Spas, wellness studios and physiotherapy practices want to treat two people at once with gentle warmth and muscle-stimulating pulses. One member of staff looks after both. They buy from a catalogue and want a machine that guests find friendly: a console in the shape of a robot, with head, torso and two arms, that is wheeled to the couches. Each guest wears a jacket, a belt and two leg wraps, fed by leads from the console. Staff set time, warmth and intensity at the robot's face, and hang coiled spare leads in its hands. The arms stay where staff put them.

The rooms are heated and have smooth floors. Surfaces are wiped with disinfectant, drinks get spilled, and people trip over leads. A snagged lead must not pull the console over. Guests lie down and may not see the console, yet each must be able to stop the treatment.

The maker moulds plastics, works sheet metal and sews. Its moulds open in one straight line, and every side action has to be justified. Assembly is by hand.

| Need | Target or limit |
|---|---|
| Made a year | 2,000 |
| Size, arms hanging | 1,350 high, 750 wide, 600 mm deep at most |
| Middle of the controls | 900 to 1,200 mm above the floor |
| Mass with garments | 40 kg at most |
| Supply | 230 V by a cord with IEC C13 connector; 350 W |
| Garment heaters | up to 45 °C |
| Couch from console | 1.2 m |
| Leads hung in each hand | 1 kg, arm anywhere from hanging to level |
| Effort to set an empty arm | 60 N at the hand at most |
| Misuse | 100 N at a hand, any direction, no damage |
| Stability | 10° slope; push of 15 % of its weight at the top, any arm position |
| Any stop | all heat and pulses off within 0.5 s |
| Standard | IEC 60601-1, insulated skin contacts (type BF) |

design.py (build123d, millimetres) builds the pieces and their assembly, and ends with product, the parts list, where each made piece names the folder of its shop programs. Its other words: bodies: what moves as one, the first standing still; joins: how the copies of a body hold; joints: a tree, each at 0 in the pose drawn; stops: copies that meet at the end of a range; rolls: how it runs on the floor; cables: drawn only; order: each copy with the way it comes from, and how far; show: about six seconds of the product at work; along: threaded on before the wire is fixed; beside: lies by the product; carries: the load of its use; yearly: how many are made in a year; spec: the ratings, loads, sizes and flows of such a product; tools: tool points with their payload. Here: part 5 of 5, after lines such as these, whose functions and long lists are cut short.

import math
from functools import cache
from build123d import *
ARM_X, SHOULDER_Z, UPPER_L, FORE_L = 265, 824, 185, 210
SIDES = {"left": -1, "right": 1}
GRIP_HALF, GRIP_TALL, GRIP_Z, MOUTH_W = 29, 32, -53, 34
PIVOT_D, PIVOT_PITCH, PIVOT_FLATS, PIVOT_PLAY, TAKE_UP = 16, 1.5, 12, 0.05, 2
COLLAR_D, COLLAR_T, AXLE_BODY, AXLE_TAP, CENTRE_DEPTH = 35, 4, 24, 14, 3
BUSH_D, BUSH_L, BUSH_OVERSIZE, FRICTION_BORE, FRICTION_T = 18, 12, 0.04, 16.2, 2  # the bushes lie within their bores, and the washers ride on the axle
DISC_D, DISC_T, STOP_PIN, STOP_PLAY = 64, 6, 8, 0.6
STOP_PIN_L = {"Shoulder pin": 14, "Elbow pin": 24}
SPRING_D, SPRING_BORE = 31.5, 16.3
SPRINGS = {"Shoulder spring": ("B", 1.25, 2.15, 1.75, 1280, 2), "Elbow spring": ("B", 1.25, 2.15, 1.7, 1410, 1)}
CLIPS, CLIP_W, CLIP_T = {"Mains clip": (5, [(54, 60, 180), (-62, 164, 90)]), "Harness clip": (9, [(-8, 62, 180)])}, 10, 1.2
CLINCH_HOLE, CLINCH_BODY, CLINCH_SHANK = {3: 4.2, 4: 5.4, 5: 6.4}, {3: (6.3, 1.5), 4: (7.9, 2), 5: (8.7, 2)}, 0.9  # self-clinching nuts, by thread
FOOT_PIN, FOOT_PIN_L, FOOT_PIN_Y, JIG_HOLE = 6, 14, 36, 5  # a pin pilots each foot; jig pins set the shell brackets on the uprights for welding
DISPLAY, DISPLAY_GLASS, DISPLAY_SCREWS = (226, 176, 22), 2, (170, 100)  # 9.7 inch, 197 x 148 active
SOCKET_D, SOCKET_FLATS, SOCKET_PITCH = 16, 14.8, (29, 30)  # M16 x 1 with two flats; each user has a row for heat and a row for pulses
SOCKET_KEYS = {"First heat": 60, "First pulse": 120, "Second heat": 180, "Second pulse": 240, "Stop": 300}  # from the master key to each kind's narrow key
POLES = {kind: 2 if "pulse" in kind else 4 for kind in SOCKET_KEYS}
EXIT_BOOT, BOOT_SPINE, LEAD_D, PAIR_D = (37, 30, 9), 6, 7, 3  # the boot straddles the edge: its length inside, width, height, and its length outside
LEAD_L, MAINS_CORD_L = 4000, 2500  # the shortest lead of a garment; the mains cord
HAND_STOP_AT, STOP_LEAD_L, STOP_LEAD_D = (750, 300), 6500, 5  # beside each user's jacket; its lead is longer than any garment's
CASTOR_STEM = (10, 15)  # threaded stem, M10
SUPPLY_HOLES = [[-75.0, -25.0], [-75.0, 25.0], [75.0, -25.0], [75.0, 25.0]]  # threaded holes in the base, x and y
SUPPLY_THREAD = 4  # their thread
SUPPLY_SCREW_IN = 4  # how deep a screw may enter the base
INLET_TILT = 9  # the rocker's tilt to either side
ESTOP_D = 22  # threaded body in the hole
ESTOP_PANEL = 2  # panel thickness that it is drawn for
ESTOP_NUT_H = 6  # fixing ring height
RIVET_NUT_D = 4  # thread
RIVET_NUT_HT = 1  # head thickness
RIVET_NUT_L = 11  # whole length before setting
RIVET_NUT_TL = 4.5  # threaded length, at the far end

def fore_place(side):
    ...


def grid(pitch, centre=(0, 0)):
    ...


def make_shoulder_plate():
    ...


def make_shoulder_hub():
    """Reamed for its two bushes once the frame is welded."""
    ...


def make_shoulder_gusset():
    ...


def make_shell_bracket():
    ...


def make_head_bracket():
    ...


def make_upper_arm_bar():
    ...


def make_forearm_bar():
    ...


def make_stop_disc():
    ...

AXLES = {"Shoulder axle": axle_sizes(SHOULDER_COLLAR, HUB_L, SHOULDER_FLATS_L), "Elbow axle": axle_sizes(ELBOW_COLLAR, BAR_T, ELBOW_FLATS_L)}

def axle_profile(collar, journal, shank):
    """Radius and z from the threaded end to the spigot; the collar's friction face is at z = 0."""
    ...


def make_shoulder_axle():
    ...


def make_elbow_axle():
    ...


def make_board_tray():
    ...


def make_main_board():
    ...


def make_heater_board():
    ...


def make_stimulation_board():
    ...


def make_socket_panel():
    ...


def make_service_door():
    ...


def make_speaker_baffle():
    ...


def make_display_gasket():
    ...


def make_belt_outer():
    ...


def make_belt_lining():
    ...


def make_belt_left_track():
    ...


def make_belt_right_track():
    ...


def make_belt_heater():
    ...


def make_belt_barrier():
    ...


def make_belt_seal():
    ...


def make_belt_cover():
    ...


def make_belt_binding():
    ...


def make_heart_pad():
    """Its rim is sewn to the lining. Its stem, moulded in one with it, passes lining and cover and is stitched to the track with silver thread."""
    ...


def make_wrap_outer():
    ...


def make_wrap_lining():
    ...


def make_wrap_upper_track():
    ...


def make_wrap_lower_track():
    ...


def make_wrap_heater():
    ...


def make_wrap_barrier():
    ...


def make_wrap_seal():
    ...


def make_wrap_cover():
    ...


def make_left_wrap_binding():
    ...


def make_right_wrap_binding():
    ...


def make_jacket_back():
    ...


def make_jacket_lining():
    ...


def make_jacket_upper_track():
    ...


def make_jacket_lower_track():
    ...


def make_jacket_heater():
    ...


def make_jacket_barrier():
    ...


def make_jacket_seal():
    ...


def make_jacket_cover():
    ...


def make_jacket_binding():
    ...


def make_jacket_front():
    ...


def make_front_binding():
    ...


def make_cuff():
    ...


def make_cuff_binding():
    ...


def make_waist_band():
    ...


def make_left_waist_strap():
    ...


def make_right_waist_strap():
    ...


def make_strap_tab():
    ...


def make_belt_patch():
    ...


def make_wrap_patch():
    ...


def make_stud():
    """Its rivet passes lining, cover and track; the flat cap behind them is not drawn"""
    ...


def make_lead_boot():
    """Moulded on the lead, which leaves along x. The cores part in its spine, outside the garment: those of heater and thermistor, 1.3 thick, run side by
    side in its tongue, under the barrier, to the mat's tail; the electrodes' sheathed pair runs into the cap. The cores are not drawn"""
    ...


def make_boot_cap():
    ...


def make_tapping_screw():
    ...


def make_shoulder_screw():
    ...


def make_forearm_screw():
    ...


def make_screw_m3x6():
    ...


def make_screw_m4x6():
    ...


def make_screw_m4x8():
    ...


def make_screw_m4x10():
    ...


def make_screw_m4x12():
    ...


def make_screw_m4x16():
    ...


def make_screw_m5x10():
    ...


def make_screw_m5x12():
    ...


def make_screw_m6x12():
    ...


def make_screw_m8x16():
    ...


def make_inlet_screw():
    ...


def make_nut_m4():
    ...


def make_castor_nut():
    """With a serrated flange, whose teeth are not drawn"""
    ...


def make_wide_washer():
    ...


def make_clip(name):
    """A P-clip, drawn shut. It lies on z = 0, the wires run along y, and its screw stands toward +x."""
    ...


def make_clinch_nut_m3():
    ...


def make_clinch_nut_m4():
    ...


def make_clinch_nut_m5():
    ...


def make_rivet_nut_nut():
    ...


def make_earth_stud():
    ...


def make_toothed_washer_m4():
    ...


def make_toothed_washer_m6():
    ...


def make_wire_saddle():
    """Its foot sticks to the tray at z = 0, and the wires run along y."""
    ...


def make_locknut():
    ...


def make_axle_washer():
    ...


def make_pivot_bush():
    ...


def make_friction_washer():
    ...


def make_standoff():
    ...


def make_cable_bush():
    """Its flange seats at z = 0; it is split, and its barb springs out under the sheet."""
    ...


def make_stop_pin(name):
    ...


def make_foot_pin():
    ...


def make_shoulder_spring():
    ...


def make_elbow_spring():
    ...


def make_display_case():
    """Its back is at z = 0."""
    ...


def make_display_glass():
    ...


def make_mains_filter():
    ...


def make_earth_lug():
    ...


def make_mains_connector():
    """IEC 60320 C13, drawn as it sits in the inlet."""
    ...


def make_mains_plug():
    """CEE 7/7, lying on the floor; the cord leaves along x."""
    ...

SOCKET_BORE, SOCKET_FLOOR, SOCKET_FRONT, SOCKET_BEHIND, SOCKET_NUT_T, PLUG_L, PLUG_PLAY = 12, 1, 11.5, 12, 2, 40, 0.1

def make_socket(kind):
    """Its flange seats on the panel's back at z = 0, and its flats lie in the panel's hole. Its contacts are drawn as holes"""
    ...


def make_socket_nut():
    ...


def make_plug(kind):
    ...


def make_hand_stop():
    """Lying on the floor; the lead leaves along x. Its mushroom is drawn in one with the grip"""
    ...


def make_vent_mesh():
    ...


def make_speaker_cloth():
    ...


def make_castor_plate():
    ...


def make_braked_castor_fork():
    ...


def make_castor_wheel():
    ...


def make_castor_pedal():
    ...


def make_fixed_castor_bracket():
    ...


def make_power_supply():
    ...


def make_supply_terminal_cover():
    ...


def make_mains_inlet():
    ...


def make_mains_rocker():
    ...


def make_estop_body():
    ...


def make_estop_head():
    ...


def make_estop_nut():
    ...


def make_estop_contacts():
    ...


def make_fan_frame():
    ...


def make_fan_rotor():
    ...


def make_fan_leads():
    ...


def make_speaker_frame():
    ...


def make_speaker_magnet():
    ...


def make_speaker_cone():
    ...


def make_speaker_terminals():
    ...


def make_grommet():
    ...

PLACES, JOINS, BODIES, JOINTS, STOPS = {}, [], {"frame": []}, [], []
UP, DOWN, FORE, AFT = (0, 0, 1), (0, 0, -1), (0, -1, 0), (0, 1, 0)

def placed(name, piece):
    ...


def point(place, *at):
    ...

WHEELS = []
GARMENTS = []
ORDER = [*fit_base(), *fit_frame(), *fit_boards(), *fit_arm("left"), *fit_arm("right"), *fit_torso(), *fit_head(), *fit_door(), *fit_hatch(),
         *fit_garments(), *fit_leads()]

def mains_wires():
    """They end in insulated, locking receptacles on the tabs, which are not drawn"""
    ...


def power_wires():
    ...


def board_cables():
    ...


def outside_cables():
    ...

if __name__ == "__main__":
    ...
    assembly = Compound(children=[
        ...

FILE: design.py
        *placed("Shoulder plate", make_shoulder_plate()),  # Shoulder plate
        *placed("Shoulder hub", make_shoulder_hub()),  # Shoulder hub
        *placed("Shoulder gusset", make_shoulder_gusset()),  # Shoulder gusset
        *placed("Shell bracket", make_shell_bracket()),  # Shell bracket
        *placed("Head bracket", make_head_bracket()),  # Head bracket
        *placed("Board tray", make_board_tray()),  # Board tray
        *placed("Speaker baffle", make_speaker_baffle()),  # Speaker baffle
        *placed("Socket panel", make_socket_panel()),  # Socket panel
        *placed("Service door", make_service_door()),  # Service door
        *placed("Upper arm bar", make_upper_arm_bar()),  # Upper arm bar
        *placed("Forearm bar", make_forearm_bar()),  # Forearm bar
        *placed("Stop disc", make_stop_disc()),  # Stop disc
        *placed("Shoulder axle", make_shoulder_axle()),  # Shoulder axle
        *placed("Elbow axle", make_elbow_axle()),  # Elbow axle
        *placed("Display gasket", make_display_gasket()),  # Display gasket
        *placed("Main board", make_main_board()),  # Main board
        *placed("Heater board", make_heater_board()),  # Heater board
        *placed("Stimulation board", make_stimulation_board()),  # Stimulation board
        *placed("Belt outer", make_belt_outer()),  # Belt outer
        *placed("Belt lining", make_belt_lining()),  # Belt lining
        *placed("Heart pad", make_heart_pad()),  # Heart pad
        *placed("Belt barrier", make_belt_barrier()),  # Belt barrier
        *placed("Belt seal", make_belt_seal()),  # Belt seal
        *placed("Belt cover", make_belt_cover()),  # Belt cover
        *placed("Wrap barrier", make_wrap_barrier()),  # Wrap barrier
        *placed("Wrap seal", make_wrap_seal()),  # Wrap seal
        *placed("Wrap cover", make_wrap_cover()),  # Wrap cover
        *placed("Jacket barrier", make_jacket_barrier()),  # Jacket barrier
        *placed("Jacket seal", make_jacket_seal()),  # Jacket seal
        *placed("Jacket cover", make_jacket_cover()),  # Jacket cover
        *placed("Belt left track", make_belt_left_track()),  # Belt left track
        *placed("Belt right track", make_belt_right_track()),  # Belt right track
        *placed("Wrap upper track", make_wrap_upper_track()),  # Wrap upper track
        *placed("Wrap lower track", make_wrap_lower_track()),  # Wrap lower track
        *placed("Jacket upper track", make_jacket_upper_track()),  # Jacket upper track
        *placed("Jacket lower track", make_jacket_lower_track()),  # Jacket lower track
        *placed("Belt patch", make_belt_patch()),  # Belt patch
        *placed("Wrap outer", make_wrap_outer()),  # Wrap outer
        *placed("Wrap lining", make_wrap_lining()),  # Wrap lining
        *placed("Wrap patch", make_wrap_patch()),  # Wrap patch
        *placed("Jacket back", make_jacket_back()),  # Jacket back
        *placed("Jacket lining", make_jacket_lining()),  # Jacket lining
        *placed("Jacket front", make_jacket_front()),  # Jacket front
        *placed("Cuff", make_cuff()),  # Cuff
        *placed("Waist band", make_waist_band()),  # Waist band
        *placed("Left waist strap", make_left_waist_strap()),  # Left waist strap
        *placed("Right waist strap", make_right_waist_strap()),  # Right waist strap
        *placed("Strap tab", make_strap_tab()),  # Strap tab
        *placed("Belt heater", make_belt_heater()),  # Belt heater
        *placed("Wrap heater", make_wrap_heater()),  # Wrap heater
        *placed("Jacket heater", make_jacket_heater()),  # Jacket heater
        *placed("Belt binding", make_belt_binding()),  # Belt binding
        *placed("Left wrap binding", make_left_wrap_binding()),  # Left wrap binding
        *placed("Right wrap binding", make_right_wrap_binding()),  # Right wrap binding
        *placed("Jacket binding", make_jacket_binding()),  # Jacket binding
        *placed("Front binding", make_front_binding()),  # Front binding
        *placed("Cuff binding", make_cuff_binding()),  # Cuff binding
        *placed("Stud", make_stud()),  # Stud
        *placed("Lead boot", make_lead_boot()),  # Lead boot
        *placed("Boot cap", make_boot_cap()),  # Boot cap
        *placed("Tapping screw", make_tapping_screw()),  # Tapping screw
        *placed("Shoulder screw", make_shoulder_screw()),  # Shoulder screw
        *placed("Forearm screw", make_forearm_screw()),  # Forearm screw
        *placed("Screw M3x6", make_screw_m3x6()),  # Screw M3x6
        *placed("Screw M4x6", make_screw_m4x6()),  # Screw M4x6
        *placed("Screw M4x8", make_screw_m4x8()),  # Screw M4x8
        *placed("Screw M4x10", make_screw_m4x10()),  # Screw M4x10
        *placed("Screw M4x12", make_screw_m4x12()),  # Screw M4x12
        *placed("Screw M4x16", make_screw_m4x16()),  # Screw M4x16
        *placed("Screw M5x10", make_screw_m5x10()),  # Screw M5x10
        *placed("Screw M5x12", make_screw_m5x12()),  # Screw M5x12
        *placed("Screw M6x12", make_screw_m6x12()),  # Screw M6x12
        *placed("Screw M8x16", make_screw_m8x16()),  # Screw M8x16
        *placed("Inlet screw", make_inlet_screw()),  # Inlet screw
        *placed("Nut M4", make_nut_m4()),  # Nut M4
        *placed("Castor nut", make_castor_nut()),  # Castor nut
        *placed("Wide washer", make_wide_washer()),  # Wide washer
        *placed("Clinch nut M3", make_clinch_nut_m3()),  # Clinch nut M3
        *placed("Clinch nut M4", make_clinch_nut_m4()),  # Clinch nut M4
        *placed("Clinch nut M5", make_clinch_nut_m5()),  # Clinch nut M5
        *placed("Rivet nut", make_rivet_nut_nut()),  # Rivet nut
        *placed("Earth stud", make_earth_stud()),  # Earth stud
        *placed("Toothed washer M4", make_toothed_washer_m4()),  # Toothed washer M4
        *placed("Toothed washer M6", make_toothed_washer_m6()),  # Toothed washer M6
        *placed("Wire saddle", make_wire_saddle()),  # Wire saddle
        *placed("Mains clip", make_clip("Mains clip")),  # Mains clip
        *placed("Harness clip", make_clip("Harness clip")),  # Harness clip
        *placed("Locknut", make_locknut()),  # Locknut
        *placed("Axle washer", make_axle_washer()),  # Axle washer
        *placed("Pivot bush", make_pivot_bush()),  # Pivot bush
        *placed("Friction washer", make_friction_washer()),  # Friction washer
        *placed("Shoulder spring", make_shoulder_spring()),  # Shoulder spring
        *placed("Elbow spring", make_elbow_spring()),  # Elbow spring
        *placed("Shoulder pin", make_stop_pin("Shoulder pin")),  # Shoulder pin
        *placed("Elbow pin", make_stop_pin("Elbow pin")),  # Elbow pin
        *placed("Foot pin", make_foot_pin()),  # Foot pin
        *placed("Standoff", make_standoff()),  # Standoff
        *placed("Grommet", make_grommet()),  # Grommet
        *placed("Cable bush", make_cable_bush()),  # Cable bush
        *placed("Vent mesh", make_vent_mesh()),  # Vent mesh
        *placed("Speaker cloth", make_speaker_cloth()),  # Speaker cloth
        *placed("Display case", make_display_case()),  # Display case
        *placed("Display glass", make_display_glass()),  # Display glass
        *placed("Fixed castor bracket", make_fixed_castor_bracket()),  # Fixed castor bracket
        *placed("Fixed castor wheel", make_castor_wheel()),  # Fixed castor wheel
        *placed("Braked castor plate", make_castor_plate()),  # Braked castor plate
        *placed("Braked castor fork", make_braked_castor_fork()),  # Braked castor fork
        *placed("Braked castor wheel", make_castor_wheel()),  # Braked castor wheel
        *placed("Castor pedal", make_castor_pedal()),  # Castor pedal
        *placed("Power supply", make_power_supply()),  # Power supply
        *placed("Supply terminal cover", make_supply_terminal_cover()),  # Supply terminal cover
        *placed("Mains inlet", make_mains_inlet()),  # Mains inlet
        *placed("Mains rocker", make_mains_rocker()),  # Mains rocker
        *placed("Mains filter", make_mains_filter()),  # Mains filter
        *placed("Earth lug", make_earth_lug()),  # Earth lug
        *placed("Mains connector", make_mains_connector()),  # Mains connector
        *placed("Mains plug", make_mains_plug()),  # Mains plug
        *placed("Stop button body", make_estop_body()),  # Stop button body
        *placed("Stop button head", make_estop_head()),  # Stop button head
        *placed("Stop button nut", make_estop_nut()),  # Stop button nut
        *placed("Stop button contacts", make_estop_contacts()),  # Stop button contacts
        *placed("Fan frame", make_fan_frame()),  # Fan frame
        *placed("Fan rotor", make_fan_rotor()),  # Fan rotor
        *placed("Fan leads", make_fan_leads()),  # Fan leads
        *placed("Speaker frame", make_speaker_frame()),  # Speaker frame
        *placed("Speaker magnet", make_speaker_magnet()),  # Speaker magnet
        *placed("Speaker cone", make_speaker_cone()),  # Speaker cone
        *placed("Speaker terminals", make_speaker_terminals()),  # Speaker terminals
        *placed("First heat socket", make_socket("First heat")),  # First heat socket
        *placed("First pulse socket", make_socket("First pulse")),  # First pulse socket
        *placed("Second heat socket", make_socket("Second heat")),  # Second heat socket
        *placed("Second pulse socket", make_socket("Second pulse")),  # Second pulse socket
        *placed("Stop socket", make_socket("Stop")),  # Stop socket
        *placed("Socket nut", make_socket_nut()),  # Socket nut
        *placed("First heat plug", make_plug("First heat")),  # First heat plug
        *placed("First pulse plug", make_plug("First pulse")),  # First pulse plug
        *placed("Second heat plug", make_plug("Second heat")),  # Second heat plug
        *placed("Second pulse plug", make_plug("Second pulse")),  # Second pulse plug
        *placed("Stop plug", make_plug("Stop")),  # Stop plug
        *placed("Hand stop", make_hand_stop()),  # Hand stop
    ])


def made(material, finish, *names):
    return {name: {"folder": name.lower().replace(" ", "_"), "material": material, "finish": finish} for name in names}


def bought(what, material, finish, grams, **more):
    return {"bought": what, "material": material, "finish": finish, "grams": grams, **more}


def thread(male, d, pitch, start, end):
    return {"male": male, "d": d, "pitch": pitch, "from": list(start), "to": list(end)}


FIXED_CASTOR = "fixed castor, plate 47 x 47, holes 35 x 35, 70 high, 50 x 20 rubber, 40 kg"
BRAKED_CASTOR = "swivel castor with brake, threaded stem M10 x 15, 50 x 20 rubber, 40 kg"
STEM_THREAD = [thread(True, CASTOR_STEM[0], 1.5, (0, 0, 0), (0, 0, CASTOR_STEM[1]))]
SUPPLY = "enclosed medical power supply 24 V 350 W, 14.6 A, 215 x 115 x 30, IEC 60601-1, 2 x MOPP, for type BF parts"
INLET = "IEC appliance inlet with switch and fuse, C14, 10 A, screwed, fuse 5 x 20 T 3.15 A"
ESTOP = "emergency stop button 22 mm, 40 mm head, twist release, 2 NC"
FAN = "axial fan 80 x 80 x 25, 24 V, 64 m3/h"
SPEAKER = "full-range loudspeaker 66 x 66 x 33, 8 ohm, 5 W"
TOUCH_DISPLAY = "9.7 inch serial touch display module, 1024 x 768, 24 V 6 W"
SOCKET = "insulated medical panel socket M16 with flats, {} poles, 5 A, key {}"
PLUG = "insulated medical break-away cable plug with shrouded pins, 12 N, {} poles, 5 A, key {}"
TAPE = "polyester binding tape 25 mm, cut to length"
HEATER = "carbon fibre heating mat 24 V {} W with thermistor, 50 C thermostat and thermal fuse"
FABRIC_GREY, FABRIC_BLUE, TAPE_GREY, TAPE_NAVY = "#8e9eaa fabric", "#7f9fb8 fabric", "#66727c fabric", "#2b4160 fabric"

PIECES = {
    **made("ABS V0", "white plastic", "Base cover", "Skirt", "Base hatch", "Torso front", "Torso back"),  # the fire enclosure of mains bay and boards
    **made("ABS", "white plastic", "Neck collar", "Head front", "Head back", "Bezel", "Shoulder cup", "Shoulder lid", "Upper arm front", "Upper arm back",
           "Forearm outer", "Forearm inner", "Hand half"),
    **made("ABS", "#9a6c30 paint", "Chest bar", "Chest inlay", "Head band"),
    **made("mild steel S235", "black paint", "Chassis", "Frame foot", "Upright", "Shoulder beam", "Neck post", "Neck flange", "Shell bracket", "Shoulder gusset"),
    **made("structural steel S355", "black paint", "Shoulder plate", "Shoulder hub"),
    **made("galvanised steel DX51D", "zinc steel", "Head bracket", "Board tray", "Speaker baffle", "Mains hood"),
    **made("steel DC01", "white paint", "Socket panel", "Service door"),
    **made("aluminium 6061-T6", "aluminium", "Upper arm bar", "Forearm bar"),
    **made("alloy steel 42CrMo4", "zinc steel", "Shoulder axle", "Elbow axle", "Stop disc"),  # bought quenched and tempered: the flats bear 305 MPa
    **made("foam", "black foam", "Display gasket", "Hatch gasket", "Belt seal", "Wrap seal", "Jacket seal"),  # with closed cells
    **made("FR4", "green", "Main board", "Heater board", "Stimulation board"),
    **made("fabric", FABRIC_GREY, "Wrap outer", "Wrap lining", "Jacket back", "Jacket front", "Cuff"),
    **made("fabric", FABRIC_BLUE, "Belt outer", "Belt lining"),
    **made("fabric", "#5577a8 fabric", "Jacket lining", "Waist band"),
    **made("fabric", "#d8dee6 fabric", "Belt patch", "Wrap patch", "Strap tab"),  # hook tape
    **made("fabric", "#dfe3da fabric", "Left waist strap", "Right waist strap"),  # woven elastic
    **made("rubber EPDM", "grey rubber", "Belt barrier", "Wrap barrier", "Jacket barrier", "Belt cover", "Wrap cover",
           "Jacket cover"),  # electrical grade, proof against 4 kV
    **made("fabric", "#b9bcc0 fabric", "Belt left track", "Belt right track", "Wrap upper track", "Wrap lower track", "Jacket upper track",
           "Jacket lower track"),  # silver-plated cloth, which conducts
    **made("silicone", "#1f2c3c rubber", "Heart pad"),  # filled with carbon, so that it conducts
    "Belt heater": bought(HEATER.format(25), "fabric", "black fabric", 35),
    "Wrap heater": bought(HEATER.format(25), "fabric", "black fabric", 35),
    "Jacket heater": bought(HEATER.format(45), "fabric", "black fabric", 60),
    **{name: bought(TAPE, "fabric", finish, grams) for name, finish, grams in (
        ("Belt binding", TAPE_GREY, 18), ("Left wrap binding", TAPE_GREY, 13), ("Right wrap binding", TAPE_GREY, 13), ("Jacket binding", TAPE_NAVY, 24),
        ("Front binding", TAPE_NAVY, 10), ("Cuff binding", TAPE_NAVY, 9))},
    "Stud": bought("conductive rubber electrode stud 28 mm, with rivet", "rubber", "#20252c rubber", 3),
    "Lead boot": bought(f"moulded junction and strain relief of a {LEAD_D} mm lead, with sewing flange", "rubber", "#33455a rubber", 7),
    "Boot cap": bought("potted cap of a lead's junction, with two crimp contacts", "rubber", "#33455a rubber", 11),
    **{name: {"bought": size} for name, size in (
        ("Tapping screw", "TAPPING 4.2x13"), ("Shoulder screw", "TAPPING 4.2x32"), ("Forearm screw", "TAPPING 4.8x32"), ("Screw M3x6", "ISO7045 M3x6"),
        *((f"Screw {size}", f"ISO7380 {size}") for size in ("M4x6", "M4x8", "M4x10", "M4x12", "M4x16", "M5x10", "M5x12", "M6x12", "M8x16")),
        ("Inlet screw", "ISO10642 M3x8"), ("Nut M4", "ISO10511 M4"), *((f"Clinch nut M{d}", f"CLINCH M{d}") for d in CLINCH_HOLE),
        ("Locknut", f"ISO10511 M{PIVOT_D}x{PIVOT_PITCH}"), ("Earth stud", "STUD M4x10"), ("Standoff", "STANDOFF M3x8"))},
    "Castor nut": bought("serrated flange nut M10, class 8, zinc plated, DIN 6923", "steel", "zinc steel", 12, threads=[thread(False, 10, 1.5, (0, 0, 0), (0, 0, 10))]),
    "Wide washer": bought("heavy washer DIN 7349 4.3 x 12 x 1.6", "steel", "zinc steel", 1.2),
    **{name: bought(f"nylon P-clip for a {bore} mm bundle, M4", "pa6", "white plastic", 1) for name, (bore, _) in CLIPS.items()},
    "Foot pin": bought(f"slotted spring pin ISO 8752 {FOOT_PIN} x {FOOT_PIN_L}, heavy duty", "spring steel", "blackened steel", 1.9),
    "Rivet nut": bought("blind rivet nut M4, flat head, sheet 0.5-3, steel", "zinc steel", "zinc steel", 1.38,
                        threads=[thread(False, RIVET_NUT_D, 0.7, (0, 0, RIVET_NUT_HT - RIVET_NUT_L + RIVET_NUT_TL), (0, 0, RIVET_NUT_HT - RIVET_NUT_L))]),
    "Toothed washer M4": bought("serrated lock washer DIN 6798 A 4.3", "spring steel", "zinc steel", 0.15),
    "Toothed washer M6": bought("serrated lock washer DIN 6798 A 6.4", "spring steel", "zinc steel", 0.3),
    "Wire saddle": bought("self-adhesive nylon wire saddle 16 x 50", "pa6", "white plastic", 2),
    **{name: bought(f"slotted spring pin ISO 8752 {STOP_PIN} x {length}, heavy duty", "spring steel", "blackened steel", round(0.25 * length, 1))
       for name, length in STOP_PIN_L.items()},
    "Axle washer": bought("hardened heavy washer DIN 6340 8.4 x 23 x 4", "steel", "zinc steel", 11),
    "Pivot bush": bought(f"wrapped PTFE-lined bush {PIVOT_D} x {BUSH_D} x {BUSH_L}", "steel", "bronze", 5),
    "Friction washer": bought("friction washer 16.2 x 35 x 2, moulded lining", "bakelite", "dark grey plastic", 3),
    **{name: bought(f"disc spring DIN 2093 {series}, {SPRING_D} x {SPRING_BORE} x {t}, {free} free, set to {force} N", "spring steel 51CrV4", "blackened steel",
                    round(4.5 * t, 1)) for name, (series, t, free, _, force, _) in SPRINGS.items()},
    "Grommet": bought("rubber grommet for a 12 mm hole, 12 x 8, 2 mm panel", "rubber", "black rubber", 1, flexible=True),
    "Cable bush": bought("nylon snap bush for a 12 mm hole, 12 long", "pa6", "black plastic", 1),
    "Vent mesh": bought("stainless wire mesh, 0.4 wire, 1 mm openings, cut from the roll", "stainless steel 304", "blackened steel", 17),
    "Speaker cloth": bought("acoustic cloth 0.8 mm, cut from the roll", "fabric", "black fabric", 2),
    "Display case": bought(TOUCH_DISPLAY, "steel", "zinc steel", 480, threads=[thread(False, 4, 0.7, (*at, 0), (*at, 7)) for at in grid(DISPLAY_SCREWS)]),
    "Display glass": bought(TOUCH_DISPLAY, "glass", "#17395c plastic", 190),
    "Fixed castor bracket": bought(FIXED_CASTOR, "zinc steel", "zinc steel", 80),
    "Fixed castor wheel": bought(FIXED_CASTOR, "rubber", "black rubber", 33),
    "Braked castor plate": bought(BRAKED_CASTOR, "zinc steel", "zinc steel", 62, threads=STEM_THREAD),
    "Braked castor fork": bought(BRAKED_CASTOR, "zinc steel", "zinc steel", 111),
    "Braked castor wheel": bought(BRAKED_CASTOR, "rubber", "black rubber", 33),
    "Castor pedal": bought(BRAKED_CASTOR, "zinc steel", "black lacquer", 26),
    "Power supply": bought(SUPPLY, "aluminium", "aluminium", 760, threads=[thread(False, SUPPLY_THREAD, 0.7, (*at, 0), (*at, SUPPLY_SCREW_IN)) for at in SUPPLY_HOLES]),
    "Supply terminal cover": bought(SUPPLY, "pc", "clear", 2.6),
    "Mains inlet": bought(INLET, "pa6", "black plastic", 28),
    "Mains rocker": bought(INLET, "pc", "red plastic", 1.5),
    "Mains filter": bought("mains filter 250 V 4 A, medical, without Y capacitors", "steel", "zinc steel", 65),
    "Earth lug": bought("ring terminal M4, 1.5 mm2", "copper", "tin", 1),
    "Mains connector": bought("IEC 60320 C13 connector of the mains cord", "pvc", "black plastic", 30),
    "Mains plug": bought(f"CEE 7/7 plug of the {MAINS_CORD_L / 1000} m mains cord, 250 V 16 A", "pvc", "black plastic", 50),
    "Stop button body": bought(ESTOP, "pa6", "black plastic", 14, threads=[thread(True, ESTOP_D, 1.5, (0, 0, -13), (0, 0, -0.5))]),
    "Stop button head": bought(ESTOP, "pa6", "red plastic", 14),
    "Stop button nut": bought(ESTOP, "pa6", "grey plastic", 4, threads=[thread(False, ESTOP_D, 1.5, (0, 0, -ESTOP_PANEL - ESTOP_NUT_H), (0, 0, -ESTOP_PANEL))]),
    "Stop button contacts": bought(ESTOP, "pa6", "grey plastic", 28),
    "Fan frame": bought(FAN, "pbt, glass-filled", "black plastic", 43.5),
    "Fan rotor": bought(FAN, "pbt, glass-filled, on a steel ring magnet", "dark grey plastic", 30),
    "Fan leads": bought(FAN, "copper wire in pvc", "red and black plastic", 0.2),
    "Speaker frame": bought(SPEAKER, "zinc steel", "zinc steel", 88),
    "Speaker magnet": bought(SPEAKER, "hard ferrite", "black ferrite", 47),
    "Speaker cone": bought(SPEAKER, "paper", "black paper", 2.2, flexible=True),
    "Speaker terminals": bought(SPEAKER, "tinned brass on fibre board", "tin", 0.5),
    **{f"{kind} socket": bought(SOCKET.format(POLES[kind], key), "pa6", "grey plastic", 5, threads=[thread(True, SOCKET_D, 1, (0, 0, 0), (0, 0, SOCKET_FRONT))])
       for kind, key in SOCKET_KEYS.items()},  # a plug fits only its own user's row of its own kind
    "Socket nut": bought("panel nut M16 x 1", "brass", "nickel", 1.4, threads=[thread(False, SOCKET_D, 1, (0, 0, 0), (0, 0, SOCKET_NUT_T))]),
    **{f"{kind} plug": bought(PLUG.format(POLES[kind], key), "pa6", "grey plastic", 9) for kind, key in SOCKET_KEYS.items()},
    "Hand stop": bought(f"hand-held stop button on a {STOP_LEAD_L / 1000} m four-core lead, latching, twist release, 2 NC, 24 V", "ABS", "light grey plastic", 55)}
for name, (collar, journal, shank) in AXLES.items():
    end = axle_profile(collar, journal, shank)[-1][1]
    PIECES[name]["threads"] = [thread(True, PIVOT_D, PIVOT_PITCH, (0, 0, shank), (0, 0, journal + DISC_T)), thread(False, 8, 1.25, (0, 0, end), (0, 0, end + AXLE_TAP))]

product = {
    "name": "Two-user wellness therapy robot",
    "yearly": 2000,
    "pieces": PIECES,
    "bodies": BODIES,
    "joins": JOINS,
    "joints": JOINTS,
    "stops": STOPS,
    "rolls": {"along": list(FORE), "wheels": WHEELS},
    "beside": GARMENTS,  # they are worn in use, and lifted when the console is wheeled
    "carries": [{"on": [f"Hand half-{2 * k + 1}"], "newtons": 10} for k in range(len(SIDES))],  # hung leads
    "tools": [{"on": f"Hand half-{2 * k + 1}", "at": point(fore_place(side), 0, 0, GRIP_Z - FORE_L), "payload_kg": 1} for k, side in enumerate(SIDES)],
    # 230 V: cord, inlet with fuse and two-pole switch, filter, supply, 1.4 A. Earth goes to its own stud on the chassis;
    #   supply, socket panel and door each have their wire from a further stud.
    # 24 V 14.6 A from the supply, a pair of 1.5 mm2 wires to each of:
    #   heater board (one a user), 5 A: two relays in series, then four fused MOSFET zones (jacket 1.9 A, belt and wraps 1 A) with thermistor inputs;
    #     behind the same relays its feed to that user's stimulation board, 0.2 A: four channels, each through a transformer;
    #   main board, 0.7 A: display 0.25 A, fan 0.1 A through a MOSFET, 5 V for controller and speaker amplifier, a serial bus to each board.
    # The stop circuit has two channels, fused at 0.2 A on the main board. Each runs through one contact of the stop button and one of each hand stop,
    #   and feeds one relay's coil on each heater board: any stop cuts all heat and stimulation, even with one short or one welded contact.
    #   All three stops latch. The relays hold themselves by their second poles, so they stay open once a stop is released, until a new start on the screen.
    # Each garment's lead has four cores for heater and thermistor, on one plug, and a sheathed pair for its two tracks, on another.
    # A converter and a current regulator set each channel's pulses from 0 to 49 mA, in steps of 0.2.
    # The arms are set by hand, and no cable enters them.
    "cables": [*mains_wires(), *power_wires(), *board_cables(), *outside_cables()],
    "order": ORDER,
    "show": [{"move": {"roll": 150}, "seconds": 1},
             {"move": {"pedal 3": 15, "pedal 4": 15, "mains switch": 2 * INLET_TILT}, "seconds": 0.4},
             {"light": True, "move": {"left shoulder": 55, "right shoulder": 65, "left elbow": -30, "right elbow": -45, "fan": 1440}, "seconds": 1.6},
             {"move": {"left shoulder": 20, "right shoulder": 90, "left elbow": 20, "right elbow": 5, "fan": 2880}, "seconds": 1.5},
             {"move": {"left shoulder": 0, "right shoulder": 0, "left elbow": 0, "right elbow": 0, "fan": 4320}, "seconds": 1.5}],
    "spec": {"grams": 37000,
             "size": [None, None, 1200], "volts": 230, "watts": 350,
             "loads": [{"joint": f"{side} {name}", "newton_metres": torque} for side in SIDES for name, torque in (("shoulder", 45), ("elbow", 26))],  # 100 N at the hand
             "hot": {f"{name}-{k + 1}": 45 for name in ("Jacket heater", "Belt heater", "Wrap heater") for k in range(len(PLACES[name]))}}}
